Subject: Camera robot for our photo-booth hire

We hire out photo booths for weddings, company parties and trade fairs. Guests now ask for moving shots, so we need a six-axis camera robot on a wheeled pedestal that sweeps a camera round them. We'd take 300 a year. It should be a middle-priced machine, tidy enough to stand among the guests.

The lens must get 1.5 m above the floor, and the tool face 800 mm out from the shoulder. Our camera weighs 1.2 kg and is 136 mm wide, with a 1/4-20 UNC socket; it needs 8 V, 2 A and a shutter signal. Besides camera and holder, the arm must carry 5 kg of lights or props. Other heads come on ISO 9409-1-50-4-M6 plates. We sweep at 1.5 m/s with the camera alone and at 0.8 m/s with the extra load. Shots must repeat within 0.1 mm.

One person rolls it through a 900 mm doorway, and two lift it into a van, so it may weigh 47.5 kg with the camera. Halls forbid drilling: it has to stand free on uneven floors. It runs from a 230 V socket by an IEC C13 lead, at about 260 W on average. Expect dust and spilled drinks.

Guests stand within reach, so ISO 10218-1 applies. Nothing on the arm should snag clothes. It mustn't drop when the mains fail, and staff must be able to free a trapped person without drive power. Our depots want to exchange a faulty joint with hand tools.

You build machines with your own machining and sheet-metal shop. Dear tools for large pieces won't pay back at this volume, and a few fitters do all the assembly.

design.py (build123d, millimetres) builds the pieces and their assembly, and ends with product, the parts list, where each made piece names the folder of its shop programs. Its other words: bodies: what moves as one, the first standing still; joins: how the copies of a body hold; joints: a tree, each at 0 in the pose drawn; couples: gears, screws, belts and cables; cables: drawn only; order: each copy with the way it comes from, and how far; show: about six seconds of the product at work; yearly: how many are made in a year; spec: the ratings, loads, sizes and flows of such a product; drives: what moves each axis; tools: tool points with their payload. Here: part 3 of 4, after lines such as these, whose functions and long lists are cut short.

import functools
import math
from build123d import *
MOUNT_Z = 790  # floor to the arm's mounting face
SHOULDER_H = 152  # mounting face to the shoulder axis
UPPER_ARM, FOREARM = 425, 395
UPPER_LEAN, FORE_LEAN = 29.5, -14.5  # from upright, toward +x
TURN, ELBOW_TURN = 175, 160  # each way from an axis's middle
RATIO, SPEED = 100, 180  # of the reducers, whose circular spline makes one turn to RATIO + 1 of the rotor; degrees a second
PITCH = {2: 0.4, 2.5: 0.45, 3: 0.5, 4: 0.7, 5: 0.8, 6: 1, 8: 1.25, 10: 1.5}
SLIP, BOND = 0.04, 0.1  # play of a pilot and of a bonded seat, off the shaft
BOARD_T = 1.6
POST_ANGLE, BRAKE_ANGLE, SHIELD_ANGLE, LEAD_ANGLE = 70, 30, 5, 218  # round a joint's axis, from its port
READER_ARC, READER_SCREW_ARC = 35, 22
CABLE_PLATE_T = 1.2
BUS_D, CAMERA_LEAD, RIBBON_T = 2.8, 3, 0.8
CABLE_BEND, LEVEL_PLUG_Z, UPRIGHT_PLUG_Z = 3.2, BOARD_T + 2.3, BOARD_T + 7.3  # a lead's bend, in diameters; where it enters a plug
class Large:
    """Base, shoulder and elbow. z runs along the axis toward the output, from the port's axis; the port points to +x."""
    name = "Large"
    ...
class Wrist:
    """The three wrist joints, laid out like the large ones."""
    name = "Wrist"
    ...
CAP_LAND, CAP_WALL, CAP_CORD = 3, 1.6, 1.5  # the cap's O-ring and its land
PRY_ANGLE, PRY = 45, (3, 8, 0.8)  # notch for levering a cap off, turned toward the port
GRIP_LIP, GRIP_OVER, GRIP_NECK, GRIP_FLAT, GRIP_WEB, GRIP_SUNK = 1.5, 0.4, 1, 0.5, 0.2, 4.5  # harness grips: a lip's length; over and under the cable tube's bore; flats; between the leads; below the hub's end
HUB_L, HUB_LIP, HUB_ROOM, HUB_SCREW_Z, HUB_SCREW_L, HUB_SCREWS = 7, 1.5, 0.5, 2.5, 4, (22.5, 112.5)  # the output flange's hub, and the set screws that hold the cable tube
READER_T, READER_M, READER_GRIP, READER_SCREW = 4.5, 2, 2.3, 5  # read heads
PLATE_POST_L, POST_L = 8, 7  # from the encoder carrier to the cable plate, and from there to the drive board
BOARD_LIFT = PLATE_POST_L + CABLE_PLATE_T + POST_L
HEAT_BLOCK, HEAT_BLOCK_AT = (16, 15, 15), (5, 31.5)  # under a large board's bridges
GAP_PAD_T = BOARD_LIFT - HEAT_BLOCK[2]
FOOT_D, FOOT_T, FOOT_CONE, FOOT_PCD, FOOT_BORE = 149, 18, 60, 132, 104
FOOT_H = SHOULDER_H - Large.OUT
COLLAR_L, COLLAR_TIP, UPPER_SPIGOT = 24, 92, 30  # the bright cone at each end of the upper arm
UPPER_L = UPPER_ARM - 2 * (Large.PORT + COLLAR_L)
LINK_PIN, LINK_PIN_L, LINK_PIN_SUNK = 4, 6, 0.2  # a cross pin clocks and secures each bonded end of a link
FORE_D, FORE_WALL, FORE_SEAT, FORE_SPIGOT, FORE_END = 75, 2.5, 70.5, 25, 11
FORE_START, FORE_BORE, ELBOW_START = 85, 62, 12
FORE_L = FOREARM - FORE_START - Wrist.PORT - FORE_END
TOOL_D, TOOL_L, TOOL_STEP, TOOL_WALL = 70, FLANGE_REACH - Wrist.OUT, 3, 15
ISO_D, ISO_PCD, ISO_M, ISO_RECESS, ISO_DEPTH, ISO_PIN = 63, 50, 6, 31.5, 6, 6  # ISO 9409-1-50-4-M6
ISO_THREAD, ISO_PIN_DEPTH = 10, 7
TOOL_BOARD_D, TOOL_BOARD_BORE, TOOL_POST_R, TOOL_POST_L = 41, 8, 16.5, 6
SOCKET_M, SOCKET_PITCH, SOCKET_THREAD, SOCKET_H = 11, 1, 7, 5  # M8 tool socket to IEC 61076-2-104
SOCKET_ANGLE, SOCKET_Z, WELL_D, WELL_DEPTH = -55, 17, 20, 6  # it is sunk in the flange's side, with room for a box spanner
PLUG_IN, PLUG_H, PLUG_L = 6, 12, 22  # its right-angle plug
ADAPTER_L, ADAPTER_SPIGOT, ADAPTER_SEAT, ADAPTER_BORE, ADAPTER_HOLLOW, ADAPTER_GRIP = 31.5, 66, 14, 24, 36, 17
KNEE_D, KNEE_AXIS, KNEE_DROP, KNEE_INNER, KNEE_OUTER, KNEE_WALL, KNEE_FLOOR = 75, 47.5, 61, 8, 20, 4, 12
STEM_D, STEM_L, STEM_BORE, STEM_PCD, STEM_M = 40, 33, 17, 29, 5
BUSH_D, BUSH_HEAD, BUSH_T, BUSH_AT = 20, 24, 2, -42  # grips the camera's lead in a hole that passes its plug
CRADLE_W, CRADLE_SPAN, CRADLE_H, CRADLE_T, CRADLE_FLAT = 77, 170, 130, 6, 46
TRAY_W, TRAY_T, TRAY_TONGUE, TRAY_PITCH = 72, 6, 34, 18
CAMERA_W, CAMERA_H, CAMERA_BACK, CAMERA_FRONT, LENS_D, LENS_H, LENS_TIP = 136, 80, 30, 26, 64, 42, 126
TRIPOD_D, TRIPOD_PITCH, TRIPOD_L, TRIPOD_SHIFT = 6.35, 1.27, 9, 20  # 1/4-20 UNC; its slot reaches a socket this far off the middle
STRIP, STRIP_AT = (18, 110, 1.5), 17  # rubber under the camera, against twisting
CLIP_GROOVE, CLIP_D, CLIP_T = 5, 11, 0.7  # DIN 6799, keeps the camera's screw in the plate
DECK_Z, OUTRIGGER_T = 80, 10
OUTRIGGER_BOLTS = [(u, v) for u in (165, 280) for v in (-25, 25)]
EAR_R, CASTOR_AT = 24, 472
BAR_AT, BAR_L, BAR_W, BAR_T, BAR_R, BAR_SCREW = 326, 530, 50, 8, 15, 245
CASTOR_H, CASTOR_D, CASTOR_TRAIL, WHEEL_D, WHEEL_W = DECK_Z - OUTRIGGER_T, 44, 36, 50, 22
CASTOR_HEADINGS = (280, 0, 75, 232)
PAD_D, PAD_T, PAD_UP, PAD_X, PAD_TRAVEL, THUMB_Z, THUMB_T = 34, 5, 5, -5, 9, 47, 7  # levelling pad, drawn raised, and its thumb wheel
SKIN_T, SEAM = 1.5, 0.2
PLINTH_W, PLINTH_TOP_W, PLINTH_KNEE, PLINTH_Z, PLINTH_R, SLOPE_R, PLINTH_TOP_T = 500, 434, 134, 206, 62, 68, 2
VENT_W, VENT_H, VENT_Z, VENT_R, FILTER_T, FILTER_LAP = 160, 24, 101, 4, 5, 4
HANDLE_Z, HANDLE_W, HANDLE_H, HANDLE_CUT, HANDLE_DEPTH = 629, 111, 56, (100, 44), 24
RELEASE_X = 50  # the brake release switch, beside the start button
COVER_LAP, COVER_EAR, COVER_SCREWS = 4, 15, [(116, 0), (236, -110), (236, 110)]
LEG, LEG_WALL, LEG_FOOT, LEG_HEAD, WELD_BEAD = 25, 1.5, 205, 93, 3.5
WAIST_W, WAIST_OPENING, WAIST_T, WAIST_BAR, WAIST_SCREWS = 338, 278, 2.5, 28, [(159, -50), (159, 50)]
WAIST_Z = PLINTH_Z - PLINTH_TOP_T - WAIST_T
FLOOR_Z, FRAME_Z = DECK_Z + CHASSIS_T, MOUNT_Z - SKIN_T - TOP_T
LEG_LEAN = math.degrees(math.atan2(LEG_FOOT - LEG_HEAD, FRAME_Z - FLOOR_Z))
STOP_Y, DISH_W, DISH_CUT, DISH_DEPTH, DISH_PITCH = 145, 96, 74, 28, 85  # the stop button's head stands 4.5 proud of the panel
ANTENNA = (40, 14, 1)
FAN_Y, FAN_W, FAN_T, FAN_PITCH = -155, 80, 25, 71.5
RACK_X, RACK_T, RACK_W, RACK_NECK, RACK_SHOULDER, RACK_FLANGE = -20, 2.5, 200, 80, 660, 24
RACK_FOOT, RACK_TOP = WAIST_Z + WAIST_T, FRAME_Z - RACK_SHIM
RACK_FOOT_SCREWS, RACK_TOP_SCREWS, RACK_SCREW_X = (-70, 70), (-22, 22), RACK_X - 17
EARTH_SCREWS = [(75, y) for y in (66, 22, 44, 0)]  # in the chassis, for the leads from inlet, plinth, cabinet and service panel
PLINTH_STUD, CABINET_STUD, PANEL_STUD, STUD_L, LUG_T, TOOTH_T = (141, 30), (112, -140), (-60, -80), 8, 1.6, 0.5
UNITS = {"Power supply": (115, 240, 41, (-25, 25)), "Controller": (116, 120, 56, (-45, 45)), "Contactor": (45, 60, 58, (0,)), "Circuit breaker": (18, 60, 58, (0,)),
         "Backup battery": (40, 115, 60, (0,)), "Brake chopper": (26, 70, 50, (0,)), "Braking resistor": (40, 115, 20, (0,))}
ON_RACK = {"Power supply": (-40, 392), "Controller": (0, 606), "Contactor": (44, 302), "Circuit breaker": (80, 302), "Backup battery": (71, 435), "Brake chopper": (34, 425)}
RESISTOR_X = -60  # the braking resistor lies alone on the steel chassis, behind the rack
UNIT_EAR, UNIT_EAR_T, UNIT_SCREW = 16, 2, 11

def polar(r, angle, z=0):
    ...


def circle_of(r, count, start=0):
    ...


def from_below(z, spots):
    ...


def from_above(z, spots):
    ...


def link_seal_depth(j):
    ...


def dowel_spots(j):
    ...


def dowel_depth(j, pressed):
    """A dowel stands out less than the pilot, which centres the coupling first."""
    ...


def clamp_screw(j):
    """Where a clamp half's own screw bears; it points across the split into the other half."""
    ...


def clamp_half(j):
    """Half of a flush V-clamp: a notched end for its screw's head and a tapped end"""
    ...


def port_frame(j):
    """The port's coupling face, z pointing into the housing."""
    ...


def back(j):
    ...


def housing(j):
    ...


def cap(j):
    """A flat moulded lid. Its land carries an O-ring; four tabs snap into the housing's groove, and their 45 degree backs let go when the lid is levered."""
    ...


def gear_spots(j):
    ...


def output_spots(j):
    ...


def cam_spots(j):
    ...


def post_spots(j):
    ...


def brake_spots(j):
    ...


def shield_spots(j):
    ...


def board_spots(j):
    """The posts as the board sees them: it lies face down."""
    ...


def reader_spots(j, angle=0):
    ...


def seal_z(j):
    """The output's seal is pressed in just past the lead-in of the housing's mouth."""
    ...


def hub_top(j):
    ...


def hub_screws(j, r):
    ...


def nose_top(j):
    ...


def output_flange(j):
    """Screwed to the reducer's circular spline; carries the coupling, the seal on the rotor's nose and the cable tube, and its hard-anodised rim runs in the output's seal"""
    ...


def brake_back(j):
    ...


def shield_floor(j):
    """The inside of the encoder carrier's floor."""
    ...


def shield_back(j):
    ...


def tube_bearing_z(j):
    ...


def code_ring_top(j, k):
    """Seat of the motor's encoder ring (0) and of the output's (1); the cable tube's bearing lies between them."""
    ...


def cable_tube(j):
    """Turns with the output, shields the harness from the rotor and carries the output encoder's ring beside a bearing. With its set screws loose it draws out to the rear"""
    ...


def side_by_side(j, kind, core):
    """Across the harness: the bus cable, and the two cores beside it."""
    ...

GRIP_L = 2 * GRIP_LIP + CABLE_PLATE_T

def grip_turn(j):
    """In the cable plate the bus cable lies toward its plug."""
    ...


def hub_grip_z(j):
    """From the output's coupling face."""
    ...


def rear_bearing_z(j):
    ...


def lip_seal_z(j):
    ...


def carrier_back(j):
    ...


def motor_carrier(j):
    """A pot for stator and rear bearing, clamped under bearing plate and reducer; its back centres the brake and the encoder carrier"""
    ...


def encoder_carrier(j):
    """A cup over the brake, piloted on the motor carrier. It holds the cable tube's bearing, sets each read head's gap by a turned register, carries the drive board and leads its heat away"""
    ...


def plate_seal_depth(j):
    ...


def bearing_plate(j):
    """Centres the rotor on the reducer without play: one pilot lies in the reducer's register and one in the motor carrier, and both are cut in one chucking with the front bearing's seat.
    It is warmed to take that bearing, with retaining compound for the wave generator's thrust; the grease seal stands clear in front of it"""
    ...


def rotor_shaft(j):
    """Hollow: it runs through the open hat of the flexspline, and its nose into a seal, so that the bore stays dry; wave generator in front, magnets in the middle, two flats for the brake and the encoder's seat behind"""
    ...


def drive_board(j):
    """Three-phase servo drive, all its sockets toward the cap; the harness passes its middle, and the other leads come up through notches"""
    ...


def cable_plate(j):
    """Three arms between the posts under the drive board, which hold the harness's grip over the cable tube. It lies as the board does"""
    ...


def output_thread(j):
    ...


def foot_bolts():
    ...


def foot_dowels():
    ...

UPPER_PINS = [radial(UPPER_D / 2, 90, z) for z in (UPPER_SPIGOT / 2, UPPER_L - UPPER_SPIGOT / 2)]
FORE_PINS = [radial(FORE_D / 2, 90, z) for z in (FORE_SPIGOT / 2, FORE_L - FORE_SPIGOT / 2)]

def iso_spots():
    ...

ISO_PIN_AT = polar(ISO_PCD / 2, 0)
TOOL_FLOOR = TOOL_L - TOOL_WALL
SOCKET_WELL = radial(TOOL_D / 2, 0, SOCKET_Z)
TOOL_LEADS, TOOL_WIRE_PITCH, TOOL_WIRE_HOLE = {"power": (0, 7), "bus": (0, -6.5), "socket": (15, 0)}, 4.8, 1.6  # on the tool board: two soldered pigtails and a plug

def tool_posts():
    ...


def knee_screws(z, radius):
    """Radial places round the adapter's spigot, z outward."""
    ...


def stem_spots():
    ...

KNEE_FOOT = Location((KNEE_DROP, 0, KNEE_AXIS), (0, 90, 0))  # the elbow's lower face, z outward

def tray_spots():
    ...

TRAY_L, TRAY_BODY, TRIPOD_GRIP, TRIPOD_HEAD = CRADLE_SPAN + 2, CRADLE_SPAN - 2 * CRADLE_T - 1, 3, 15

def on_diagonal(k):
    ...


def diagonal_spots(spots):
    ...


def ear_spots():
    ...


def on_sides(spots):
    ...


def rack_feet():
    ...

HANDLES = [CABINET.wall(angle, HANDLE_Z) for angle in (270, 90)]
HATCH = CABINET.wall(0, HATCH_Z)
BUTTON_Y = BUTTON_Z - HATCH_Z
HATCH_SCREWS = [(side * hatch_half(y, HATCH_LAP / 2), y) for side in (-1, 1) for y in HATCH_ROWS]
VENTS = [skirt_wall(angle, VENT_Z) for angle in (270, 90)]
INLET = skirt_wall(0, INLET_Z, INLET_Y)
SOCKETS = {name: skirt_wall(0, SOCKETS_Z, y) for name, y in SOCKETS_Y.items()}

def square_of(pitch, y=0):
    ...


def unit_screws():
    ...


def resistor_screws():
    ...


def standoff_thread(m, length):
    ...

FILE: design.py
def make_large_housing():
    return housing(Large)


def make_wrist_housing():
    return housing(Wrist)


def make_large_cap():
    return cap(Large)


def make_wrist_cap():
    return cap(Wrist)


def make_large_clamp():
    return clamp_half(Large)


def make_wrist_clamp():
    return clamp_half(Wrist)


def make_large_output_flange():
    return output_flange(Large)


def make_wrist_output_flange():
    return output_flange(Wrist)


def make_large_cable_tube():
    return cable_tube(Large)


def make_wrist_cable_tube():
    return cable_tube(Wrist)


def make_large_motor_carrier():
    return motor_carrier(Large)


def make_wrist_motor_carrier():
    return motor_carrier(Wrist)


def make_large_encoder_carrier():
    return encoder_carrier(Large)


def make_wrist_encoder_carrier():
    return encoder_carrier(Wrist)


def make_large_bearing_plate():
    return bearing_plate(Large)


def make_wrist_bearing_plate():
    return bearing_plate(Wrist)


def make_large_rotor_shaft():
    return rotor_shaft(Large)


def make_wrist_rotor_shaft():
    return rotor_shaft(Wrist)


def make_large_drive_board():
    return drive_board(Large)


def make_wrist_drive_board():
    return drive_board(Wrist)


def make_large_cable_plate():
    return cable_plate(Large)


def make_wrist_cable_plate():
    return cable_plate(Wrist)


# ================================================================ pieces
BLACK, DARK, BRIGHT = "#2b2b2d paint", "#3a3a3c paint", "#e4e4e6 paint"
CAST, BAR, SHEET, STEEL = "aluminium A356", "aluminium 6061-T6", "aluminium 5052-H32", "mild steel S235"
PIECES, PLACES, BODIES, JOINS, JOINTS, COUPLES, DRIVES, CABLES = {}, {}, {"pedestal": []}, [], [], [], [], []


def made(name, material, finish):
    PIECES[name] = {"folder": name.lower().replace(" ", "_"), "material": material, "finish": finish}


def bought(name, what, material, finish, grams, threads=(), **more):
    PIECES[name] = {"bought": what, "material": material, "finish": finish, "grams": grams, **({"threads": list(threads)} if threads else {}), **more}


def thread(d, spot, start, end, male=False, pitch=None):
    return {"male": male, "d": d, "pitch": pitch or PITCH[d], "from": [spot.X, spot.Y, start], "to": [spot.X, spot.Y, end]}


def post_threads(m, length, stud):
    return [thread(m, Vector(), 0, -stud, True), thread(m, Vector(), length, length - standoff_thread(m, length))]


for size, frame, ratings, motor, brake, mass in (
        (Large, 25, "87 N m at 2000 rpm, 140 N m mean, 204 N m peak, 258", "2.4 N m, wound for 3030 rpm at 48 V, 0.122 N m/A, with thermistor", "2.2 N m, 24 V 10 W", (640, 540, 130, 291, 170, 191, 280, 35)),
        (Wrist, 14, "10 N m at 2000 rpm, 14 N m mean, 36 N m peak, 74", "0.25 N m, 0.7 N m peak, 48 V, 3.4 A, 5000 rpm", "0.25 N m, 24 V 5 W", (245, 137, 28, 40, 40, 31, 90, 12))):
    n = size.name
    for piece, material, finish in (("housing", CAST, BLACK), ("cap", "PC-ABS", "#2f2f31 plastic"), ("clamp", BAR, BLACK), ("output flange", BAR, "aluminium"), ("cable tube", "stainless steel 304", "stainless steel"),
                                    ("motor carrier", BAR, "aluminium"), ("encoder carrier", BAR, "aluminium"), ("bearing plate", BAR, "aluminium"), ("rotor shaft", "alloy steel 42CrMo4", "blackened steel"),
                                    ("drive board", "FR4", "green"), ("cable plate", SHEET, "aluminium")):
        made(f"{n} {piece}", material, finish)
    gear = f"strain wave reducer, high-torque hat unit {frame} with crossed roller bearing, open, {RATIO} to 1, {ratings} N m tilting, flange {size.GEAR_D}, rigid input hub bored {size.CAM_BORE}"
    bought(f"{n} reducer case", gear, "alloy steel", "grey steel", mass[0])
    bought(f"{n} reducer output", gear, "bearing steel", "bright steel", mass[1], [thread(size.OUT_M, p, size.GEAR_FACE, size.GEAR_FACE - output_thread(size)) for p in output_spots(size)])
    bought(f"{n} wave generator", gear, "alloy steel", "bright steel", mass[2])
    motor = f"frameless torque motor {size.STATOR_D} x {size.STACK_L}, bore {size.ROTOR_BORE}, {motor}"
    bought(f"{n} stator", motor, "laminated silicon steel", "steel", mass[3])
    bought(f"{n} windings", motor, "copper, potted", "copper", mass[4])
    bought(f"{n} magnet rotor", motor, "steel ring with neodymium magnets", "nickel", mass[5])
    brake = f"spring-applied hollow-shaft brake {brake}, bore {size.TAIL_D}, {size.BRAKE_D} x {size.BRAKE_L}"
    bought(f"{n} brake", brake, "steel", "zinc steel", mass[6])
    bought(f"{n} brake disc", brake, "steel hub with friction linings", "black linings", mass[7])
    for where, (d, outside, width) in (("front", size.FRONT_BEARING), ("rear", size.REAR_BEARING), ("tube", size.TUBE_BEARING)):
        for part, share in (("inner", 0.3), ("outer", 0.45)):
            bought(f"{n} {where} bearing {part} ring", f"sealed thin section ball bearing {d} x {outside} x {width}", "bearing steel", "ground steel", round(share * (outside ** 2 - d ** 2) * width / 160, 1))
    for part, seal, kind in (("lip", size.LIP_SEAL, "type G"), ("nose", size.NOSE_SEAL, "type G"), ("output", size.OUT_SEAL, "thin section with a low-friction lip")):
        bought(f"{n} {part} seal", "rotary shaft seal {} x {} x {}, {}, nbr, greased".format(*seal, kind), "rubber", "black rubber", round(seal[0] / 20, 1))
    bought(f"{n} wave washer", "wave spring washer for bearing, {} x {} x {}, {} high when free".format(*size.WASHER[:3], size.WASHER[3] + 1), "spring steel", "bright steel", round(size.WASHER[0] ** 2 / 1200, 1), flexible=True)
    for where, what, hole in (("motor", "absolute, 17 bit", size.RING_BORE), ("output", "absolute, 19 bit", size.TUBE_SEAT)):
        bought(f"{n} {where} code ring", f"magnetic encoder ring {size.CODE_D}, bore {hole}, {what}", "steel with a magnetised rim", "black magnetic rim on steel", round((size.CODE_D ** 2 - hole ** 2) / 45))
    bought(f"{n} read head", f"magnetic encoder read head for ring {size.CODE_D}, 5 V supply, 3.3 V SPI, flat lead", "potted board", "green plastic", size.CODE_D // 10)
    for part, length in (("board post", POST_L), ("plate post", PLATE_POST_L)):
        bought(f"{n} {part}", f"male-female hexagon standoff M{size.POST_M} x {length} + {size.POST_STUD}, {size.POST_AF} across flats, brass", "brass", "brass", round(length * size.POST_AF ** 2 / 140, 1),
               post_threads(size.POST_M, length, size.POST_STUD))
    PIECES[f"{n} cap seal"] = {"bought": f"ORING {size.D - 2 * size.WALL:g}x{CAP_CORD}"}
    PIECES[f"{n} plate seal"] = {"bought": "ORING {}x{}".format(*size.PLATE_SEAL)}
    PIECES[f"{n} link seal"] = {"bought": "ORING {}x{}".format(*size.LINK_SEAL)}
    bought(f"{n} dowel", f"hardened dowel pin {size.DOWEL} m6 x {size.DOWEL_L}, steel, ISO 8734", "steel", "ground steel", round(size.DOWEL ** 2 * size.DOWEL_L / 162, 1))
for n, size, cores in (("Large", Large, Large), ("Elbow", Large, Wrist), ("Wrist", Wrist, Wrist)):
    bought(f"{n} harness grip", f"split three-way strain-relief grommet {size.TUBE_BORE}, for {CABLE_PLATE_T} mm sheet, cables {BUS_D} and 2 x {cores.POWER_D / 2}", "rubber", "black rubber", round(size.TUBE_BORE ** 2 / 280, 1))

bought("Gap pad", f"self-adhesive insulating silicone gap filler {HEAT_BLOCK[0]} x {HEAT_BLOCK[1]}, 6 W/mK, pressed from 1.5 to {GAP_PAD_T:g}", "silicone", "grey rubber", 1)
made("Heat block", BAR, "aluminium")
PIECES["Bright clamp"] = {**PIECES["Large clamp"], "finish": BRIGHT}

for entry in (("Foot", BAR, BLACK), ("Upper arm tube", BAR, BLACK), ("Upper arm end", BAR, BRIGHT), ("Forearm elbow", CAST, BLACK), ("Forearm tube", BAR, BLACK), ("Forearm end", BAR, BLACK),
              ("Tool flange", BAR, "polished aluminium"), ("Tool board", "FR4", "green"), ("Mount adapter", BAR, "polished aluminium"), ("Mount elbow", CAST, BLACK), ("Mount stem", BAR, BLACK),
              ("Cradle", SHEET, DARK), ("Camera plate", BAR, DARK), ("Outrigger", BAR, DARK), ("Tie bar", BAR, DARK), ("Chassis", STEEL, BLACK), ("Leg", STEEL, BLACK), ("Top plate", STEEL, BLACK),
              ("Waist plate", STEEL, BLACK), ("Cabinet", SHEET, DARK), ("Cabinet lid", SHEET, DARK), ("Cabinet base", SHEET, DARK), ("Plinth skirt", SHEET, DARK), ("Plinth slope", SHEET, DARK), ("Plinth top", SHEET, DARK),
              ("Service panel", SHEET, DARK), ("Fan hood", SHEET, DARK), ("Rack", SHEET, "aluminium"), ("Floor cover", SHEET, DARK), ("Filter pad", "foam", "black foam")):
    made(*entry)
castor = f"levelling swivel castor {WHEEL_D} x {WHEEL_W}, {CASTOR_H} high, stem M10, 60 kg"
bought("Castor stem", castor, "steel", "zinc steel", 55, [thread(10, Vector(), CASTOR_H, DECK_Z, True)])
bought("Castor fork", castor, "die-cast aluminium", "chrome", 175, [thread(10, Vector(PAD_X, 0), PAD_UP + PAD_T, THUMB_Z - PAD_TRAVEL)])
bought("Castor pad", castor, "steel with a rubber sole", "black plastic", 55, [thread(10, Vector(), THUMB_Z, PAD_UP + PAD_T, True)])
bought("Castor wheel", castor, "polyurethane", "black plastic", 50)
bought("Handle", f"recessed pull handle {HANDLE_W} x {HANDLE_H}, snap-in, for 1.5 mm sheet", "ABS", "#2f2f31 plastic", 34)
bought("Mains inlet", "mains socket IEC 60320 C14 with filter, two-pole switch and 10 A fuse, 250 V, snap-in, insulated terminals", "pa6", "black plastic", 70)
for unit, what, finish, grams in (("Power supply", "enclosed power supply 100-240 V to 48 V 1000 W, 21 A, covered terminals", "aluminium", 1600),
                                  ("Controller", "robot controller 48 V 25 W with off-delayed two-channel safety relay, fused outputs, CAN FD, Ethernet and WLAN", "dark grey paint", 1000),
                                  ("Contactor", "two-pole DC contactor 48 V 40 A with guided contacts, coil 24 V 3 W", "grey plastic", 230),
                                  ("Circuit breaker", "one-pole DC circuit breaker 60 V 15 A", "grey plastic", 110),
                                  ("Backup battery", "DC UPS 48 V 20 A: 48 Wh lithium pack with charger, protection and thermistor, and a 24 V 2 A output behind a diode", "dark grey paint", 520),
                                  ("Brake chopper", "self-powered shunt regulator 51 V 15 A for an outside resistor", "aluminium", 110),
                                  ("Braking resistor", "aluminium-clad braking resistor 4.7 ohm 100 W with a thermostat that opens at 150 C", "aluminium", 170)):
    bought(unit, what, "aluminium", finish, grams)
bought("Fan", "axial fan 80 x 80 x 25, 24 V 2 W, 64 m3/h", "pbt", "black plastic", 80)
bought("Stop dish", f"recessed panel dish {DISH_W} x {DISH_W} x {DISH_DEPTH}, hole 22.3", "aluminium", "yellow paint", 74)
bought("Stop button", "emergency stop button 22 mm, 40 mm head, twist release, 2 NC, one piece", "pa6", "red plastic", 45, [thread(22, Vector(), 0, -13, True, 1.5)])
bought("Stop button nut", "panel nut M22 x 1.5, 28 across flats", "pa6", "grey plastic", 4, [thread(22, Vector(), 0, 5, False, 1.5)])
bought("Start button", "panel push button 19 mm, 24 V 1 A, flat head", "stainless steel", "blackened steel", 20, [thread(19, Vector(), 0, -13, True, 1)])
bought("Start button nut", "panel nut M19 x 1, 22 across flats", "brass", "nickel", 4, [thread(19, Vector(), 0, 3, False, 1)])
PIECES["Release switch"] = {**PIECES["Start button"], "bought": "latching panel push button switch 19 mm, 24 V 3 A, flat head"}
PIECES["Release switch nut"] = PIECES["Start button nut"]
for socket, what in (("Network socket", "RJ45 panel coupler"), ("Pendant socket", "8-pole push-pull panel socket, 24 V 2 A")):
    bought(socket, f"{what}, M22 x 1.5", "pa6", "black plastic", 16, [thread(22, Vector(), 0, -13, True, 1.5)])
PIECES["Socket nut"] = PIECES["Stop button nut"]
bought("Antenna", "self-adhesive WLAN antenna {} x {}, with its lead".format(*ANTENNA), "polyimide", "black plastic", 1)
bought("Tool socket", f"M8 panel socket, 4 poles, 30 V 3 A, M{SOCKET_M} x {SOCKET_PITCH}", "brass", "nickel", 8,
       [thread(SOCKET_M, Vector(), 0, -SOCKET_THREAD, True, SOCKET_PITCH), thread(8, Vector(), SOCKET_H, SOCKET_H - PLUG_IN - 1, False, 1)])
bought("Tool plug", "right-angle M8 plug, 4 poles, on the camera's lead with battery coupler and release plug", "tpu and brass", "black plastic", 7, [thread(8, Vector(), 0, -PLUG_IN, True, 1)])
bought("Tool board post", f"male-female hexagon standoff M2.5 x {TOOL_POST_L} + {Wrist.POST_STUD}, 5 across flats, brass", "brass", "brass", 1.1, post_threads(Wrist.POST_M, TOOL_POST_L, Wrist.POST_STUD))
bought("Cable bush", f"split strain-relief grommet for a {BUSH_D} mm hole, {CRADLE_T} mm wall, cable {CAMERA_LEAD}", "rubber", "black rubber", 4)
bought("Earth lug", "bare ring terminal 2.5 mm2, M4", "copper", "tin", 1.2)
bought("Toothed washer", "toothed lock washer M4, DIN 6798 A", "stainless steel", "stainless steel", 0.1)
bought("Camera", "mirrorless camera with zoom lens, 8 V battery coupler and 1/4-20 socket", "magnesium and glass", "#1c1c1c plastic", 1150, [thread(TRIPOD_D, Vector(), 0, 7, False, TRIPOD_PITCH)])
bought("Tripod screw", f"captive camera screw 1/4-20 UNC x {TRIPOD_L} with folding D-ring", "stainless steel", "stainless steel", 6, [thread(TRIPOD_D, Vector(), -TRIPOD_GRIP - 1, -TRIPOD_L, True, TRIPOD_PITCH)])
bought("Camera strip", "self-adhesive rubber strip {} x {} x {}".format(*STRIP), "rubber", "black rubber", 4)
for piece, standard in (("Wing nut", "DIN315 M6"), ("Clinch nut", "CLINCH M4"), ("Nut", "ISO4032 M4"), ("Earth stud", f"STUD M4x{STUD_L}"), ("Rack shim", "ISO7089 M5"),
                        ("Locating pin", "ISO2338 6x12"), ("Foot pin", "ISO2338 6x20"), ("Screw clip", f"DIN6799 {CLIP_GROOVE}"), ("Set screw", f"ISO4026 M3x{HUB_SCREW_L}")):
    PIECES[piece] = {"bought": standard}
PIECES["Link pin"] = {"bought": f"ISO2338 {LINK_PIN}x{LINK_PIN_L}", "finish": "blackened steel"}


# ================================================================ layout
def put(piece, place, body):
    """Sets one more copy of a piece, and gives its name."""
    PLACES.setdefault(piece, []).append(place)
    name = f"{piece}-{len(PLACES[piece])}"
    BODIES.setdefault(body, []).append(name)
    return name


def screws(standard, m, length, places, body):
    """Every screw and stud of arm and mount, the outriggers' screws and the castors' stems are set with medium threadlocker."""
    piece = {"ISO4762": "Cap", "ISO7380": "Button", "ISO10642": "Countersunk"}[standard] + f" screw M{m}x{length}"
    PIECES[piece] = {"bought": f"{standard} M{m}x{length}", "finish": "blackened steel"}
    return [put(piece, place, body) for place in places]


def listed(v):
    return [round(c, 5) + 0.0 for c in v]


def heading(frame, way=(0, 0, 1)):
    return (frame * Pos(*way)).position - frame.position


def step(copies, way, travel):
    return {"put": [copies] if isinstance(copies, str) else list(copies), "from": listed(way), "travel": travel}


def group(name, first, *steps):
    return {"group": name, "steps": [{"put": [first]}, *steps]}


def join(how, first, *others):
    JOINS.extend([first, other, how] for other in others)


def hinge(name, on, moves, frame, way=(0, 0, 1), **more):
    JOINTS.append({"name": name, "type": "hinge", "on": on, "moves": moves, "at": listed(frame.position), "axis": listed(heading(frame, way)), **more})


def leaning(angle):
    return Vector(math.sin(math.radians(angle)), 0, math.cos(math.radians(angle)))


def frame_at(origin, z, x):
    return Location(Plane(origin, x_dir=x, z_dir=z))


FLIP = Rot(0, 180, 0)
X, Y, Z = Vector(1, 0, 0), Vector(0, 1, 0), Vector(0, 0, 1)
UPPER_WAY, FORE_WAY, TOOL_WAY = leaning(UPPER_LEAN), leaning(FORE_LEAN), leaning(FORE_LEAN - 90)
LARGE_OFFSET, WRIST_OFFSET = Large.OUT + Large.PORT, Wrist.OUT + Wrist.PORT
J1 = frame_at(Z * (MOUNT_Z + SHOULDER_H), -Z, -Y)
J2 = frame_at(J1.position - Y * LARGE_OFFSET, Y, UPPER_WAY)
J3 = frame_at(J2.position + UPPER_WAY * UPPER_ARM, Y, -UPPER_WAY)
J4 = frame_at(J3.position + Y * LARGE_OFFSET + FORE_WAY * FOREARM, -Y, -FORE_WAY)
J5 = frame_at(J4.position - Y * WRIST_OFFSET, FORE_WAY, Y)
J6 = frame_at(J5.position + FORE_WAY * WRIST_OFFSET, TOOL_WAY, -FORE_WAY)
# coupling faces: z runs from the piece with the pilot into the piece with the bore
FOOT = Pos(0, 0, MOUNT_Z)
FOOT_FACE = FOOT * Pos(0, 0, FOOT_H) * FLIP
PORT1, PORT2, PORT3 = (frame * port_frame(Large) for frame in (J1, J2, J3))
PORT4, PORT5, PORT6 = (frame * port_frame(Wrist) for frame in (J4, J5, J6))
ELBOW = frame_at(J3.position + Y * Large.OUT, Y, FORE_WAY)
TOOL = J6 * Pos(0, 0, Wrist.OUT)


def board_frame(j, frame):
    return frame * Location((0, 0, shield_back(j) - BOARD_LIFT), (180, 0, 0))


def plate_grip_frame(j, frame):
    return board_frame(j, frame) * Location((0, 0, -POST_L - CABLE_PLATE_T - GRIP_LIP), (0, 0, grip_turn(j)))


def dowels(j, face, holder, body):
    """With the O-ring that lies round them in the coupling's face."""
    pins = [put(f"{j.name} dowel", face * Pos(p.X, p.Y, -dowel_depth(j, True)), body) for p in dowel_spots(j)]
    join("press", holder, *pins)
    seal = put(f"{j.name} link seal", face * Pos(0, 0, -link_seal_depth(j) / 2), body)
    return step([*pins, seal], heading(face), 12)


def link_pins(tube, holes, ends, body):
    """Pressed in while the glue is wet, and dabbed with paint."""
    pins = [put("Link pin", tube * hole * Pos(0, 0, -LINK_PIN_SUNK - LINK_PIN_L), body) for hole in holes]
    for end, pin in zip(ends, pins):
        join("press", end, pin)
    return step(pins, heading(tube * holes[0]), 10)


def clamp(j, face, male, female, body, piece=None):
    """Two halves over the lips of a coupling, and the screws that draw them shut."""
    steps, sides = [], [face, face * Rot(0, 0, 180)]
    for side in sides:
        half = put(piece or f"{j.name} clamp", side, body)
        join("clamp", half, male, female)
        steps.append(step(half, heading(side, (1, 0, 0)), j.D / 2))
    return steps + [step(screws("ISO4762", j.CLAMP_M, j.CLAMP_L, [side * clamp_screw(j)], body), heading(side, (1, 0, 0)), 45) for side in sides]


def module(name, j, frame, face, case, driven, span):
    """One joint, built aside: its housing is on the body case, and its output, at the coupling face, on the body driven. Gives housing, output flange, steps, and the step that closes it once it is wired."""
    rotor, out, front = f"{name} rotor", face * Pos(0, 0, -j.OUT), heading(frame)
    fixed = lambda piece, at=Location(): put(f"{j.name} {piece}", frame * at, case)
    spinning = lambda piece, at=Location(): put(f"{j.name} {piece}", frame * at, rotor)
    turning = lambda piece, at=Location(): put(f"{j.name} {piece}", out * at, driven)
    seated = lambda places: [frame * place for place in places]
    shell, carrier, cup, plate, stack, coils, gear, brake = map(fixed, ("housing", "motor carrier", "encoder carrier", "bearing plate", "stator", "windings", "reducer case", "brake"))
    shaft, magnets, cam, disc = map(spinning, ("rotor shaft", "magnet rotor", "wave generator", "brake disc"))
    output, flange, tube = map(turning, ("reducer output", "output flange", "cable tube"))
    bearings = [(inner(f"{where} bearing inner ring", Pos(0, 0, z)), fixed(f"{where} bearing outer ring", Pos(0, 0, z)))
                for where, inner, z in (("front", spinning, j.FRONT_BEARING_Z), ("rear", spinning, rear_bearing_z(j)), ("tube", turning, tube_bearing_z(j)))]
    grease_seal, washer = fixed("lip seal", Pos(0, 0, lip_seal_z(j))), fixed("wave washer", Pos(0, 0, rear_bearing_z(j) - j.WASHER[3]))
    nose_seal, output_seal = turning("nose seal", Pos(0, 0, nose_top(j)) * FLIP), fixed("output seal", Pos(0, 0, seal_z(j) + j.OUT_SEAL[2]) * FLIP)
    motor_ring, output_ring = spinning("motor code ring", Pos(0, 0, code_ring_top(j, 0))), turning("output code ring", Pos(0, 0, code_ring_top(j, 1)))
    seats = Pos(0, 0, shield_floor(j)) * Rot(0, 0, j.READER_ANGLES[0]) * Rot(180, 0, 0), Pos(0, 0, shield_back(j)) * Rot(0, 0, j.READER_ANGLES[1])
    heads = [part for seat, way in zip(seats, (front, -front)) for part in
             (step(fixed("read head", seat), way, 25), step(screws("ISO4762", READER_M, READER_SCREW, [frame * seat * p for p in from_below(-READER_GRIP, reader_spots(j))], case), way, 25))]
    board, lid = board_frame(j, frame), fixed("cap", Pos(0, 0, j.END) * Rot(0, 0, -PRY_ANGLE))
    holder, grip = put(f"{j.name} cable plate", board * Pos(0, 0, -POST_L - CABLE_PLATE_T), case), f"{'Elbow' if name == 'elbow' else j.name} harness grip"
    grips = put(grip, plate_grip_frame(j, frame), case), put(grip, face * Pos(0, 0, hub_grip_z(j)), driven)
    cooling = [put(piece, board * Pos(*HEAT_BLOCK_AT, -z), case) for piece, z in (("Heat block", BOARD_LIFT), ("Gap pad", GAP_PAD_T)) if j is Large]
    join("glue", carrier, stack)
    join("glue", shaft, magnets)
    join("glue", tube, bearings[2][0], output_ring)
    for under, over in zip([cup, *cooling], cooling):
        join("glue", under, over)
    join("press", shaft, bearings[0][0], bearings[1][0], cam, motor_ring)  # cam and ring come off with a puller
    join("press", plate, bearings[0][1], carrier, gear)
    join("press", tube, grips[1])
    join("snap", grips[0], holder)
    join("press", plate, grease_seal)
    join("press", flange, nose_seal)
    join("press", shell, output_seal)
    join("press", cup, bearings[2][1])
    join("snap", lid, shell)
    steps = [group(f"{name} shaft", shaft, step(magnets, -front, 60), step(bearings[0], front, 55), step(bearings[1], -front, 35)),
             group(f"{name} plate", plate, step(grease_seal, -front, 15)),
             group(f"{name} motor", carrier, step([stack, coils], front, 70), step(washer, front, 80), step(f"@{name} shaft", front, 100), step(f"@{name} plate", front, 60),
                   step([brake, disc], -front, 25), step(screws("ISO4762", j.BRAKE_M, j.BRAKE_SCREW, seated(from_below(j.CARRIER_END - j.BRAKE_GRIP, brake_spots(j))), case), -front, 25),
                   step(motor_ring, -front, 10), step(fixed("plate seal", Pos(0, 0, j.GEAR_BACK + plate_seal_depth(j) / 2)), front, 50)),
             group(f"{name} output", flange, step(nose_seal, -front, 10), dowels(j, face, flange, driven)),
             group(f"{name} encoders", cup, step(bearings[2], front, 30), *heads, step(tube, front, 40), step(output_ring, -front, 10)),
             group(name, shell, step(f"@{name} motor", front, 120), step([gear, output, cam], front, 50),
                   step(screws("ISO4762", j.CAM_M, j.CAM_L, seated(from_above(j.CAM + j.CAM_HUB, cam_spots(j))), rotor), front, 50),
                   step(screws("ISO4762", j.GEAR_M, j.GEAR_L, seated(from_above(j.GEAR_FLANGE, gear_spots(j))), case), front, 40), step(output_seal, front, 10),
                   step(f"@{name} output", front, 15), step(screws("ISO4762", j.OUT_M, j.OUT_L, [out * p for p in from_above(j.GEAR_FACE + j.OUT_GRIP, output_spots(j))], driven), front, 35),
                   step(f"@{name} encoders", -front, 160), step(screws("ISO4762", j.POST_M, j.SHIELD_SCREW, seated(from_below(shield_back(j), shield_spots(j))), case), -front, 60),
                   *[step(put("Set screw", out * p, driven), heading(out * p), 50) for p in hub_screws(j, (j.TUBE_D - SLIP) / 2 + HUB_SCREW_L)],
                   step([fixed("plate post", p) for p in from_below(shield_back(j), post_spots(j))], -front, 35), *[step(part, -front, 35) for part in cooling], step(holder, -front, 35),
                   step([fixed("board post", p) for p in from_below(shield_back(j) - BOARD_LIFT + POST_L, post_spots(j))], -front, 35), step(grips[0], -front, 30), step(grips[1], front, 15),
                   step(put(f"{j.name} drive board", board, case), -front, 30), step(screws("ISO7380", j.POST_M, 6, [board * p for p in from_above(BOARD_T, board_spots(j))], case), -front, 25)),
             group(f"{name} cap", lid, step(fixed("cap seal", Pos(0, 0, back(j) + 1)), front, 12))]
    carried = case in [joint["moves"] for joint in JOINTS]  # the housing is on the link nearer the floor
    way = (0, 0, -1) if name == "base" else (0, 0, 1)
    hinge(name, *((case, driven) if carried else (driven, case)), frame, way, range=span)
    hinge(rotor, case, rotor, frame, way)
    COUPLES.append({"follows": rotor, "drive": name, "ratio": RATIO + 1 if carried else -RATIO - 1, "between": [cam, output if carried else gear], "unit": True})
    DRIVES.append({"joint": name, "by": [stack, magnets], "rated": j.RATED, "peak": j.PEAK, "speed": SPEED, "brake": True})
    wire_module(j, frame, case)
    return shell, flange, steps, step(f"@{name} cap", -front, 15)


# ---------------------------------------------------------------- wiring
def via(body, frame, point, way):
    return [body, listed((frame * Pos(*point)).position), listed(heading(frame, Vector(way).normalized()))]


def backward(points):
    return [[body, point, [-c + 0.0 for c in way]] for body, point, way in points[::-1]]


def cable(d, colour, *runs):
    CABLES.append({"d": d, "finish": f"{colour} rubber", "through": [point for run in runs for point in run]})


def level_plug(j, name, across):
    """Where a lead enters a level plug of a drive board, and its way in."""
    x, y, angle = j.PLUGS[name]
    return Vector(x, y, LEVEL_PLUG_Z) + polar(across, angle + 90), polar(1, angle)


def up_to_plug(j, frame, body, name, bend, across):
    """The last bend of a lead that comes up through the board."""
    board, (entry, way) = board_frame(j, frame), level_plug(j, name, across)
    return [via(body, board, entry - (way + Z) * bend, Z), via(body, board, entry, way)]


def over_to_plug(j, frame, body, name):
    """A flat lead comes up through a notch and turns over into an upright plug."""
    board, (x, y, _, *rise), bend = board_frame(j, frame), j.UPRIGHT[name], CABLE_BEND * RIBBON_T
    plug, rise = Vector(x, y, UPRIGHT_PLUG_Z), Vector(*rise, UPRIGHT_PLUG_Z)
    way = (plug - rise).normalized()
    return [via(body, board, (rise.X, rise.Y, 0), Z), via(body, board, rise, Z), via(body, board, rise + (way + Z) * bend, way), via(body, board, plug + (Z - way) * bend, way), via(body, board, plug, -Z)]


def wire_module(j, frame, body):
    """The leads of motor, brake and read heads leave the encoder carrier by its windows, and are plugged from the cap's side."""
    for k, phase in enumerate(circle_of(0.6 * j.LEAD_D, 3, LEAD_ANGLE + 60)):
        cable(j.LEAD_D, "orange", [via(body, frame, phase + polar(j.LEAD_R, LEAD_ANGLE, z), -Z) for z in (j.STACK - j.STACK_L - j.WINDING, carrier_back(j) - 2)],
              up_to_plug(j, frame, body, "motor", CABLE_BEND * j.LEAD_D, (1 - k) * j.MOTOR_PITCH))
    if j is Large:  # the winding's thermistor
        cable(RIBBON_T, "yellow", [via(body, frame, polar(j.LEAD_R + j.LEAD_D, LEAD_ANGLE, z), -Z) for z in (j.STACK - j.STACK_L - j.WINDING, carrier_back(j) - 2)], over_to_plug(j, frame, body, "thermistor"))
    rim, window = j.BRAKE_D / 2, j.SIGNAL_ANGLE
    for name, angle, z in zip(("motor encoder", "output encoder"), j.READER_ANGLES, (shield_floor(j) + 3, shield_back(j) - 1.5)):
        side = math.copysign(1, window - angle)
        end = angle + side * READER_ARC
        cable(RIBBON_T, "white", [via(body, frame, polar(rim - 2, end, z), polar(1, end + side * 90)), via(body, frame, polar(rim + 3, window - side * 2, z), polar(1, window))], over_to_plug(j, frame, body, name))
    below = [via(body, frame, polar(j.CARRIER_D / 2 + 2.5, window + angle, shield_back(j) - 3), polar(1, window + angle + 90)) for angle in (25, 45, 67)] if j is Wrist else []
    cable(RIBBON_T, "red", [via(body, frame, polar(rim, window + 4, brake_back(j) + 2), polar(1, window)), via(body, frame, polar(rim + 4, window + 4, brake_back(j) - 2), -Z)], below, over_to_plug(j, frame, body, "brake"))


def from_tube(j, frame, face, case, driven, kind, core, plug=None):
    """From the board's plug through the cable plate's grip, and along the cable tube, where the leads twist, to the grip at the output."""
    (entry, way), off = level_plug(j, plug or f"tube {kind}", core * j.POWER_D / 4), side_by_side(j, kind, core)
    return [via(case, board_frame(j, frame), entry, -way), *[via(case, plate_grip_frame(j, frame), (0, off, z), -Z) for z in (GRIP_L, 0)], via(driven, face, (0, off, hub_grip_z(j)), Z)]


def from_port(j, frame, body, kind, core):
    """From the board's plug through its notch, along the motor and out of the port."""
    bend, lane, off = CABLE_BEND * BUS_D, j.CARRIER_D / 2 + 2, side_by_side(j, kind, core)
    plug = up_to_plug(j, frame, body, f"port {kind}", CABLE_BEND * j.POWER_D / 2 if core else bend, core * j.POWER_D / 4)
    return backward(plug) + [via(body, frame, (lane, off, -bend), Z), via(body, frame, (lane + bend, off, 0), X)]


# ---------------------------------------------------------------- pedestal
BASE = "pedestal"
chassis, top_plate = put("Chassis", Pos(0, 0, DECK_Z), BASE), put("Top plate", Pos(0, 0, FRAME_Z), BASE)
legs = [put("Leg", on_diagonal(k) * Location(((LEG_FOOT + LEG_HEAD) / 2, 0, (FLOOR_Z + FRAME_Z) / 2), (0, -LEG_LEAN, 0)), BASE) for k in range(4)]
waist = put("Waist plate", Pos(0, 0, WAIST_Z), BASE)
for plate in (chassis, waist, top_plate):
    join("weld", plate, *legs)  # MIG fillets
foot_pins = [put("Foot pin", Pos(p.X, p.Y, MOUNT_Z - 12), BASE) for p in foot_dowels()]
join("press", top_plate, *foot_pins)
ORDER = [{"put": [chassis]}, step(legs, Z, 20), step(waist, Z, 600), step(top_plate, Z, 20), step(foot_pins, Z, 25),
         step([put("Outrigger", on_diagonal(k) * Pos(0, 0, DECK_Z), BASE) for k in range(4)], -Z, 15),
         *[{"put": screws("ISO4762", 8, 14, [on_diagonal(k) * Pos(*spot, FLOOR_Z) for spot in OUTRIGGER_BOLTS], BASE), "path": [listed(Z * 20), listed(heading(on_diagonal(k), X) * 200)]} for k in range(4)]]
for k, spot in enumerate(diagonal_spots([(CASTOR_AT, 0)])):
    swivel, name = Location(spot, (0, 0, CASTOR_HEADINGS[k])), f"castor {k + 1}"
    axle = swivel * Location((CASTOR_TRAIL, 0, WHEEL_D / 2), (90, 0, 0))
    spindle = swivel * Pos(PAD_X, 0, 0)
    ORDER.append(step([put("Castor stem", swivel, BASE), put("Castor fork", swivel, f"{name} fork"), put("Castor wheel", axle, f"{name} wheel"), put("Castor pad", spindle, f"{name} pad")], -Z, 15))
    hinge(f"{name} swivel", BASE, f"{name} fork", swivel * Pos(0, 0, CASTOR_H - 8))
    hinge(f"{name} wheel", f"{name} fork", f"{name} wheel", axle)
    hinge(f"{name} pad", f"{name} fork", f"{name} pad", spindle * Pos(0, 0, THUMB_Z), (0, 0, -1), type="screw", pitch=PITCH[10], range=[0, 360 * PAD_TRAVEL / PITCH[10]])

RACK, RESISTOR = {name: frame_at((RACK_X, y, z), X, Y) for name, (y, z) in ON_RACK.items()}, Pos(RESISTOR_X, 0, FLOOR_Z)
rack, rack_nuts = put("Rack", Location(), BASE), [put("Clinch nut", frame_at((RACK_X - RACK_T, y, z), -X, Y), BASE) for y, z in unit_screws()]
join("press", rack, *rack_nuts)
ORDER += [step(put("Braking resistor", RESISTOR, BASE), Z, 20), step(screws("ISO4762", 4, 6, from_above(FLOOR_Z + UNIT_EAR_T, resistor_screws()), BASE), Z, 30),
          group("electrics", rack, step(rack_nuts, -X, 10), step([put(name, place, BASE) for name, place in RACK.items()], X, 20),
                step(screws("ISO4762", 4, 8, [frame_at((RACK_X + UNIT_EAR_T, y, z), X, Y) for y, z in unit_screws()], BASE), X, 70)),
          step("@electrics", -Y, 360),
          step(screws("ISO4762", 4, 8, from_above(RACK_FOOT + RACK_T, rack_feet()), BASE), Z, 15),
          step([put("Rack shim", Pos(RACK_SCREW_X, y, RACK_TOP), BASE) for y in RACK_TOP_SCREWS], -X, 65),
          step(screws("ISO4762", 5, 12, [Pos(RACK_SCREW_X, y, RACK_TOP - RACK_T) * FLIP for y in RACK_TOP_SCREWS], BASE), -Z, 15),
          *[step([put(piece, Pos(*spot, FLOOR_Z + z), BASE) for spot in EARTH_SCREWS], Z, 10) for piece, z in (("Toothed washer", 0), ("Earth lug", TOOTH_T))],
          step(screws("ISO7380", 4, 6, [Pos(*spot, FLOOR_Z + TOOTH_T + LUG_T) for spot in EARTH_SCREWS], BASE), Z, 15)]
ears = diagonal_spots(ear_spots())
ORDER += [step([put("Tie bar", Rot(0, 0, 90 * k) * Pos(BAR_AT, 0, DECK_Z), BASE) for k in range(4)], Z, 15),
          step(screws("ISO10642", 6, 25, from_above(DECK_Z + BAR_T, ears), BASE), Z, 35),
          step([put("Wing nut", Pos(p.X, p.Y, CASTOR_H) * Rot(180, 0, 90 * (p.X * p.Y > 0)), BASE) for p in ears], -Z, 20)]

# earth studs: z points from the sheet's far face toward the lug, and x along its wire
PLINTH_EARTH = frame_at((*PLINTH_STUD, PLINTH_Z - PLINTH_TOP_T), Z, -X)
CABINET_EARTH, PANEL_EARTH = (HATCH * frame_at((*spot, face), -Z, -Y) for spot, face in ((CABINET_STUD, 0), (PANEL_STUD, SKIN_T)))


def earth(place, thickness, sheet):
    """A stud of its own in a skin, on a spot that is kept free of powder, with toothed washer, lug and nut."""
    stud, way = put("Earth stud", place, BASE), heading(place)
    join("press", sheet, stud)
    return [step(stud, -way, 12), *[step(put(piece, place * Pos(0, 0, thickness + z), BASE), way, 12) for piece, z in (("Toothed washer", 0), ("Earth lug", TOOTH_T), ("Nut", TOOTH_T + LUG_T))]]


skirt, slope, deck = put("Plinth skirt", Location(), BASE), put("Plinth slope", Location(), BASE), put("Plinth top", Pos(0, 0, PLINTH_Z - PLINTH_TOP_T), BASE)
pads, inlet = [put("Filter pad", vent * Pos(0, 0, -SKIN_T - FILTER_T), BASE) for vent in VENTS], put("Mains inlet", INLET, BASE)
join("weld", slope, skirt, deck)  # TIG all round, ground flush, the corners broken
join("glue", skirt, *pads)
join("snap", inlet, skirt)
ORDER += [group("plinth", skirt, step(slope, Z, 10), step(deck, Z, 10), *[step(pad, -heading(vent), 10) for pad, vent in zip(pads, VENTS)], step(inlet, X, 45),
                step([put(name, place, BASE) for name, place in SOCKETS.items()], X, 40), step([put("Socket nut", place * Pos(0, 0, -SKIN_T) * FLIP, BASE) for place in SOCKETS.values()], -X, 35),
                *earth(PLINTH_EARTH, PLINTH_TOP_T, deck)),
          step("@plinth", Z, MOUNT_Z)]

cabinet, cabinet_lid, rim = put("Cabinet", Location(), BASE), put("Cabinet lid", Pos(0, 0, MOUNT_Z - SKIN_T), BASE), put("Cabinet base", Pos(0, 0, PLINTH_Z), BASE)
handles, outward = [put("Handle", place, BASE) for place in HANDLES], heading(HATCH)
clinch_nuts = [put("Clinch nut", HATCH * Pos(x, y, -SKIN_T) * FLIP, BASE) for x, y in HATCH_SCREWS]
join("weld", cabinet, cabinet_lid, rim)  # TIG all round, ground flush, the corners broken
join("snap", cabinet, *handles)
AERIAL = HANDLES[1] * Pos(0, 0, -HANDLE_DEPTH)
antenna = put("Antenna", AERIAL, BASE)
join("glue", handles[1], antenna)
join("press", cabinet, *clinch_nuts)
DISH, START, FAN = HATCH * Pos(0, STOP_Y, 0), HATCH * Pos(0, BUTTON_Y, SKIN_T), HATCH * Pos(0, FAN_Y, 0)
STOP, RELEASE, panel = DISH * Pos(0, 0, -DISH_DEPTH), START * Pos(RELEASE_X, 0, 0), put("Service panel", HATCH, BASE)
SWITCHES = {"Stop button": STOP, "Start button": START, "Release switch": RELEASE}
hood = put("Fan hood", FAN * Pos(0, 0, SKIN_T), BASE)
join("weld", panel, hood)  # TIG along the strip
ORDER += [group("handle with antenna", handles[1], step(antenna, -heading(AERIAL), 10)),
          group("cabinet", cabinet, {"put": clinch_nuts, "path": [listed(-outward * 20), listed(-Z * 500)]}, step(cabinet_lid, Z, 10), step(rim, -Z, 10), *earth(CABINET_EARTH, SKIN_T, cabinet),
                *[step(handle, heading(place), 30) for handle, place in zip((handles[0], "@handle with antenna"), HANDLES)]),
          step("@cabinet", Z, 600), step(screws("ISO4762", 5, 12, from_below(WAIST_Z, on_sides(WAIST_SCREWS)), BASE), -Z, 20),
          step([put("Floor cover", Rot(0, 0, 90 * k) * Pos(0, 0, DECK_Z - SKIN_T), BASE) for k in range(4)], -Z, 10),
          step(screws("ISO7380", 4, 6, from_below(DECK_Z - SKIN_T, on_sides(COVER_SCREWS)), BASE), -Z, 15),
          group("service panel", panel, step(hood, outward, 10), *earth(PANEL_EARTH, SKIN_T, panel), step([put("Stop dish", DISH, BASE), put("Fan", FAN, BASE)], -outward, 10),
                step(screws("ISO7380", 4, 8, [HATCH * Pos(x, y, SKIN_T) for x, y in square_of(DISH_PITCH, STOP_Y)], BASE)
                     + screws("ISO7380", 4, 30, [HATCH * Pos(x, y, SKIN_T) for x, y in square_of(FAN_PITCH, FAN_Y)], BASE), outward, 40),
                step([put("Nut", at * Pos(x, y, -depth) * FLIP, BASE) for at, pitch, depth in ((DISH, DISH_PITCH, SKIN_T), (FAN, FAN_PITCH, FAN_T)) for x, y in square_of(pitch)], -outward, 40),
                step([put(name, place, BASE) for name, place in SWITCHES.items()], outward, 80),
                step([put(f"{name} nut", place * Pos(0, 0, -SKIN_T) * FLIP, BASE) for name, place in SWITCHES.items()], -outward, 45))]
foot = put("Foot", FOOT, BASE)
ORDER += [step(foot, Z, 15), step(screws("ISO4762", 8, 30, [FOOT * p for p in from_above(FOOT_T, foot_bolts())], BASE), Z, 70)]

# ---------------------------------------------------------------- arm, from the foot out
AXES = {"base": (Large, J1, FOOT_FACE, "shoulder link", BASE), "shoulder": (Large, J2, PORT1, "upper arm", "shoulder link"), "elbow": (Large, J3, ELBOW, "upper arm", "forearm"),
        "wrist 1": (Wrist, J4, PORT5, "forearm", "wrist link 1"), "wrist 2": (Wrist, J5, PORT6, "wrist link 1", "wrist link 2"), "wrist 3": (Wrist, J6, TOOL, "wrist link 2", "tool")}
MIDDLES = {"shoulder": -UPPER_LEAN, "elbow": UPPER_LEAN - FORE_LEAN, "wrist 2": 90}
HOUSING, FLANGE, CAPS = {}, {}, []
for axis, layout in AXES.items():
    middle, turn = MIDDLES.get(axis, 0), ELBOW_TURN if axis == "elbow" else TURN
    HOUSING[axis], FLANGE[axis], aside, closing = module(axis, *layout, [middle - turn, middle + turn])
    ORDER += aside
    CAPS.append(closing)

UPPER_FACES, FORE_FACE = (PORT2, PORT3 * Rot(0, 0, 180)), PORT4 * Rot(0, 0, 180)
UPPER_TUBE, FORE_TUBE = UPPER_FACES[1] * Pos(0, 0, -COLLAR_L - UPPER_L), FORE_FACE * Pos(0, 0, -FORE_END - FORE_L)
upper_ends, upper_tube = [put("Upper arm end", face, "upper arm") for face in UPPER_FACES], put("Upper arm tube", UPPER_TUBE, "upper arm")
join("glue", upper_tube, *upper_ends)  # structural epoxy on long spigots, against shoulders
fore_elbow, fore_tube, fore_end = put("Forearm elbow", ELBOW, "forearm"), put("Forearm tube", FORE_TUBE, "forearm"), put("Forearm end", FORE_FACE, "forearm")
join("glue", fore_tube, fore_elbow, fore_end)
TOOL_FLANGE, TOOL_BOARD = TOOL * Rot(0, 0, SOCKET_ANGLE), TOOL * Pos(0, 0, TOOL_FLOOR - TOOL_POST_L) * FLIP
tool_flange, TOOL_SOCKET = put("Tool flange", TOOL_FLANGE, "tool"), TOOL_FLANGE * SOCKET_WELL * Pos(0, 0, -WELL_DEPTH)

ORDER += [step("@base", Z, 15), *clamp(Large, FOOT_FACE, FLANGE["base"], foot, BASE),
          group("upper arm", upper_tube, *[part for end, face in zip(upper_ends, UPPER_FACES) for part in (step(end, heading(face), 40), dowels(Large, face, end, "upper arm"))],
                link_pins(UPPER_TUBE, UPPER_PINS, upper_ends, "upper arm")),
          group("shoulder and upper arm", "@shoulder", step("@upper arm", UPPER_WAY, 15), *clamp(Large, PORT2, upper_ends[0], HOUSING["shoulder"], "upper arm", "Bright clamp")),
          step("@shoulder and upper arm", -Y, 15), *clamp(Large, PORT1 * Rot(0, 0, 90), FLANGE["shoulder"], HOUSING["base"], "shoulder link"),
          step("@elbow", UPPER_WAY, 15), *clamp(Large, PORT3, upper_ends[1], HOUSING["elbow"], "upper arm", "Bright clamp"),
          group("forearm", fore_elbow, step(fore_tube, FORE_WAY, 35), step(fore_end, FORE_WAY, 35), dowels(Wrist, PORT4, fore_end, "forearm"), link_pins(FORE_TUBE, FORE_PINS, (fore_elbow, fore_end), "forearm")),
          step("@forearm", Y, 15), *clamp(Large, ELBOW, FLANGE["elbow"], fore_elbow, "forearm"),
          step("@wrist 1", FORE_WAY, 15), *clamp(Wrist, PORT4, fore_end, HOUSING["wrist 1"], "forearm"),
          step("@wrist 2", -Y, 15), *clamp(Wrist, PORT5, FLANGE["wrist 1"], HOUSING["wrist 2"], "wrist link 1"),
          step("@wrist 3", FORE_WAY, 15), *clamp(Wrist, PORT6, FLANGE["wrist 2"], HOUSING["wrist 3"], "wrist link 2"),
          group("tool flange", tool_flange, step(put("Tool socket", TOOL_SOCKET, "tool"), heading(TOOL_SOCKET), 20),
                step([put("Tool board post", TOOL * p, "tool") for p in from_below(TOOL_FLOOR, tool_posts())], -TOOL_WAY, 40),
                step(put("Tool board", TOOL_BOARD, "tool"), -TOOL_WAY, 30), step(screws("ISO7380", 2.5, 6, [TOOL_BOARD * p for p in from_above(BOARD_T, tool_posts())], "tool"), -TOOL_WAY, 35)),
          step("@tool flange", TOOL_WAY, 15), *clamp(Wrist, TOOL, FLANGE["wrist 3"], tool_flange, "tool"), *CAPS]

# ---------------------------------------------------------------- camera mount
ADAPTER = TOOL * Pos(0, 0, TOOL_L)
KNEE = ADAPTER * Pos(0, 0, ADAPTER_L)
STEM = KNEE * KNEE_FOOT
CRADLE = STEM * Pos(0, 0, STEM_L)
TRAY = CRADLE * Pos(0, 0, CRADLE_H) * Rot(0, 0, 180)
CAMERA, TOOL_PLUG = TRAY * Rot(180, 0, 0) * Pos(0, 0, STRIP[2]), TOOL_SOCKET * Pos(0, 0, SOCKET_H)
adapter, pin, tray = put("Mount adapter", ADAPTER, "tool"), put("Locating pin", ADAPTER * Pos(ISO_PIN_AT.X, 0, -ISO_PIN_DEPTH), "tool"), put("Camera plate", TRAY, "tool")
strips = [put("Camera strip", TRAY * Pos(side * STRIP_AT, 0, 0), "tool") for side in (-1, 1)]
tripod_screw, clip = put("Tripod screw", TRAY * Pos(0, 0, TRIPOD_GRIP), "tool"), put("Screw clip", TRAY * Pos(0, 0, -CLIP_T - 0.05), "tool")
cradle, bush = put("Cradle", CRADLE, "tool"), put("Cable bush", CRADLE * Pos(0, BUSH_AT, 0), "tool")
join("snap", bush, cradle)
join("glue", tray, *strips)
join("snap", clip, tripod_screw)
ORDER += [step(pin, TOOL_WAY, 15), step(adapter, TOOL_WAY, 35),  # the m6 pin is tapped to the floor of the flange's H7 hole, and the adapter shuts it in
          step(screws("ISO4762", ISO_M, 25, [ADAPTER * p for p in from_above(ADAPTER_GRIP, iso_spots())], "tool"), TOOL_WAY, 60),
          step(put("Mount elbow", KNEE, "tool"), TOOL_WAY, 20), *[step(screws("ISO10642", 4, 12, [KNEE * p], "tool"), heading(KNEE * p), 15) for p in knee_screws(0, KNEE_D / 2 - 0.1)],
          step(put("Mount stem", STEM, "tool"), -FORE_WAY, 10), step(cradle, -FORE_WAY, 10),
          step(screws("ISO4762", STEM_M, 50, [CRADLE * p for p in from_above(CRADLE_T, stem_spots())], "tool"), -FORE_WAY, CRADLE_H + 50),
          step(put("Tool plug", TOOL_PLUG, "tool"), heading(TOOL_PLUG), 15), step(bush, -FORE_WAY, 15),
          group("camera", tray, step(tripod_screw, -FORE_WAY, 20), step(clip, -heading(TRAY, X), 45), step(strips, FORE_WAY, 10), step(put("Camera", CAMERA, "tool"), FORE_WAY, 10)),
          step("@camera", -FORE_WAY, 115), step(screws("ISO10642", 3, 12, [TRAY * p for p in from_above(TRAY_T, tray_spots())], "tool"), -FORE_WAY, 25),
          step("@service panel", outward, 90), step(screws("ISO7380", 4, 6, [HATCH * Pos(x, y, SKIN_T) for x, y in HATCH_SCREWS], BASE), outward, 15)]


# ---------------------------------------------------------------- harness
def terminal(unit, end, across):
    """Leaving a unit's upper (1) or lower (-1) terminal block, away from its back."""
    _, height, depth, _ = UNITS[unit]
    return via(BASE, RACK.get(unit, RESISTOR), (across, end * (height / 2 + 3), 0.75 * depth), Z)


def loose(point, way):
    return via(BASE, Location(), point, way)


def into_lane(start, lane, way, d):
    """From a terminal into the plane x = lane, which lies before the rack's units."""
    point, bend = Vector(start[1]), CABLE_BEND * d
    side = math.copysign(1, lane - point.X)
    straight = [loose((lane - side * bend, point.Y, point.Z), side * X)] if abs(lane - point.X) > bend + 5 else []
    return [start, *straight, loose(Vector(lane, point.Y, point.Z) + way * bend, way)]


def rack_lead(d, colour, start, end, lane):
    way = Vector(0, end[1][1] - start[1][1], end[1][2] - start[1][2]).normalized()
    cable(d, colour, into_lane(start, lane, way, d), backward(into_lane(end, lane, -way, d)))


for kind, core, colour in (("power", 1, "red"), ("power", -1, "black"), ("bus", 0, "green")):
    tube = {axis: from_tube(*layout, kind, core, "wrist feed" if core and axis == "elbow" else None) for axis, layout in AXES.items()}
    port = {axis: from_port(j, frame, case, kind, core) for axis, (j, frame, _, case, _) in AXES.items()}
    thick, thin = (Large.POWER_D / 2, Wrist.POWER_D / 2) if core else (BUS_D, BUS_D)
    off = side_by_side(Large, kind, core)
    source = [*into_lane(terminal("Contactor", 1, 12 + 2 * core), 46, Z, thick), loose((46, 56 + 2 * core, 650), Z)] if core else into_lane(terminal("Controller", 1, -10), 36, Z, thick)
    cable(thick, colour, source, [loose((0, off, FRAME_Z - 20), Z)], backward(tube["base"]))
    cable(thick, colour, port["base"], backward(tube["shoulder"]))
    cable(thick, colour, port["shoulder"], [via("upper arm", J2, (UPPER_ARM / 2, 0, 3 * off), X)], backward(port["elbow"]))
    cable(thin, colour, tube["elbow"], [via("forearm", ELBOW, (0, off, 20), Z), via("forearm", ELBOW, (FORE_START - 20, off, Large.PORT), X)], backward(port["wrist 1"]))
    cable(thin, colour, tube["wrist 1"], backward(port["wrist 2"]))
    cable(thin, colour, tube["wrist 2"], backward(port["wrist 3"]))
    cable(thin, colour, tube["wrist 3"], [via("tool", TOOL, (0, side_by_side(Wrist, kind, core), hub_top(Wrist) - Wrist.OUT - 2), Z), via("tool", TOOL_BOARD, Vector(*TOOL_LEADS[kind], BOARD_T) + X * core * TOOL_WIRE_PITCH / 2, -Z)])
plug_x = TOOL_LEADS["socket"][0]
cable(RIBBON_T, "white", [via("tool", TOOL_SOCKET, (0, 0, -SOCKET_THREAD), -Z), *[via("tool", TOOL_BOARD, point, way) for point, way in
                                                                                  (((-6, -15, 7), (5, 0, 1)), ((10, -11, 12), (1, 1, 0)), ((plug_x, -3, 12.5), Y), ((plug_x, 0, 9.5), -Z))]])
cheek = CRADLE_SPAN / 2 - CRADLE_T - CAMERA_LEAD / 2
cable(CAMERA_LEAD, "black", [via("tool", TOOL_PLUG, (PLUG_L, 0, PLUG_H), X), via("tool", KNEE, (26, BUSH_AT + 2, KNEE_AXIS - 30), Z), via("tool", STEM, (0, BUSH_AT, -5), Z),
                             *[via("tool", CRADLE, (0, BUSH_AT, z), Z) for z in (-2 * BUSH_T, CRADLE_T + BUSH_T)],
                             *[via("tool", CAMERA, (0, y, z), way) for y, z, way in ((BUSH_AT - 12, 108, -Y), (12 - cheek, 108, -Y), (-cheek, 96, -Z), (-cheek, 24, -Z), (-CAMERA_W / 2, 14, Y))]])
cable(7, "black", [via(BASE, INLET, (0, 0, -36), -Z), loose((175, 70, 130), (-1, -2, 0.3)), loose((40, -60, 200), Z)], backward(into_lane(terminal("Power supply", -1, -20), 40, -Z, 7)))
lugs = [[via(BASE, place * Pos(0, 0, thickness + TOOTH_T), (14, 0, 2.15), X), loose((112, y, PLINTH_Z - 15), -Z)]
        for place, thickness, y in ((PLINTH_EARTH, PLINTH_TOP_T, 30), (CABINET_EARTH, SKIN_T, 55), (PANEL_EARTH, SKIN_T, -40))]
for spot, start in zip(EARTH_SCREWS, [[via(BASE, INLET, (14, 0, -36), -Z), loose((175, 80, 100), (-1, -1, 0))], *lugs]):
    cable(3, "green-yellow", start, [loose((spot[0] + 36, spot[1], FLOOR_Z + 12), (-1, 0, -1)), via(BASE, Pos(*spot, FLOOR_Z + TOOTH_T), (14, 0, 2.15), -X)])
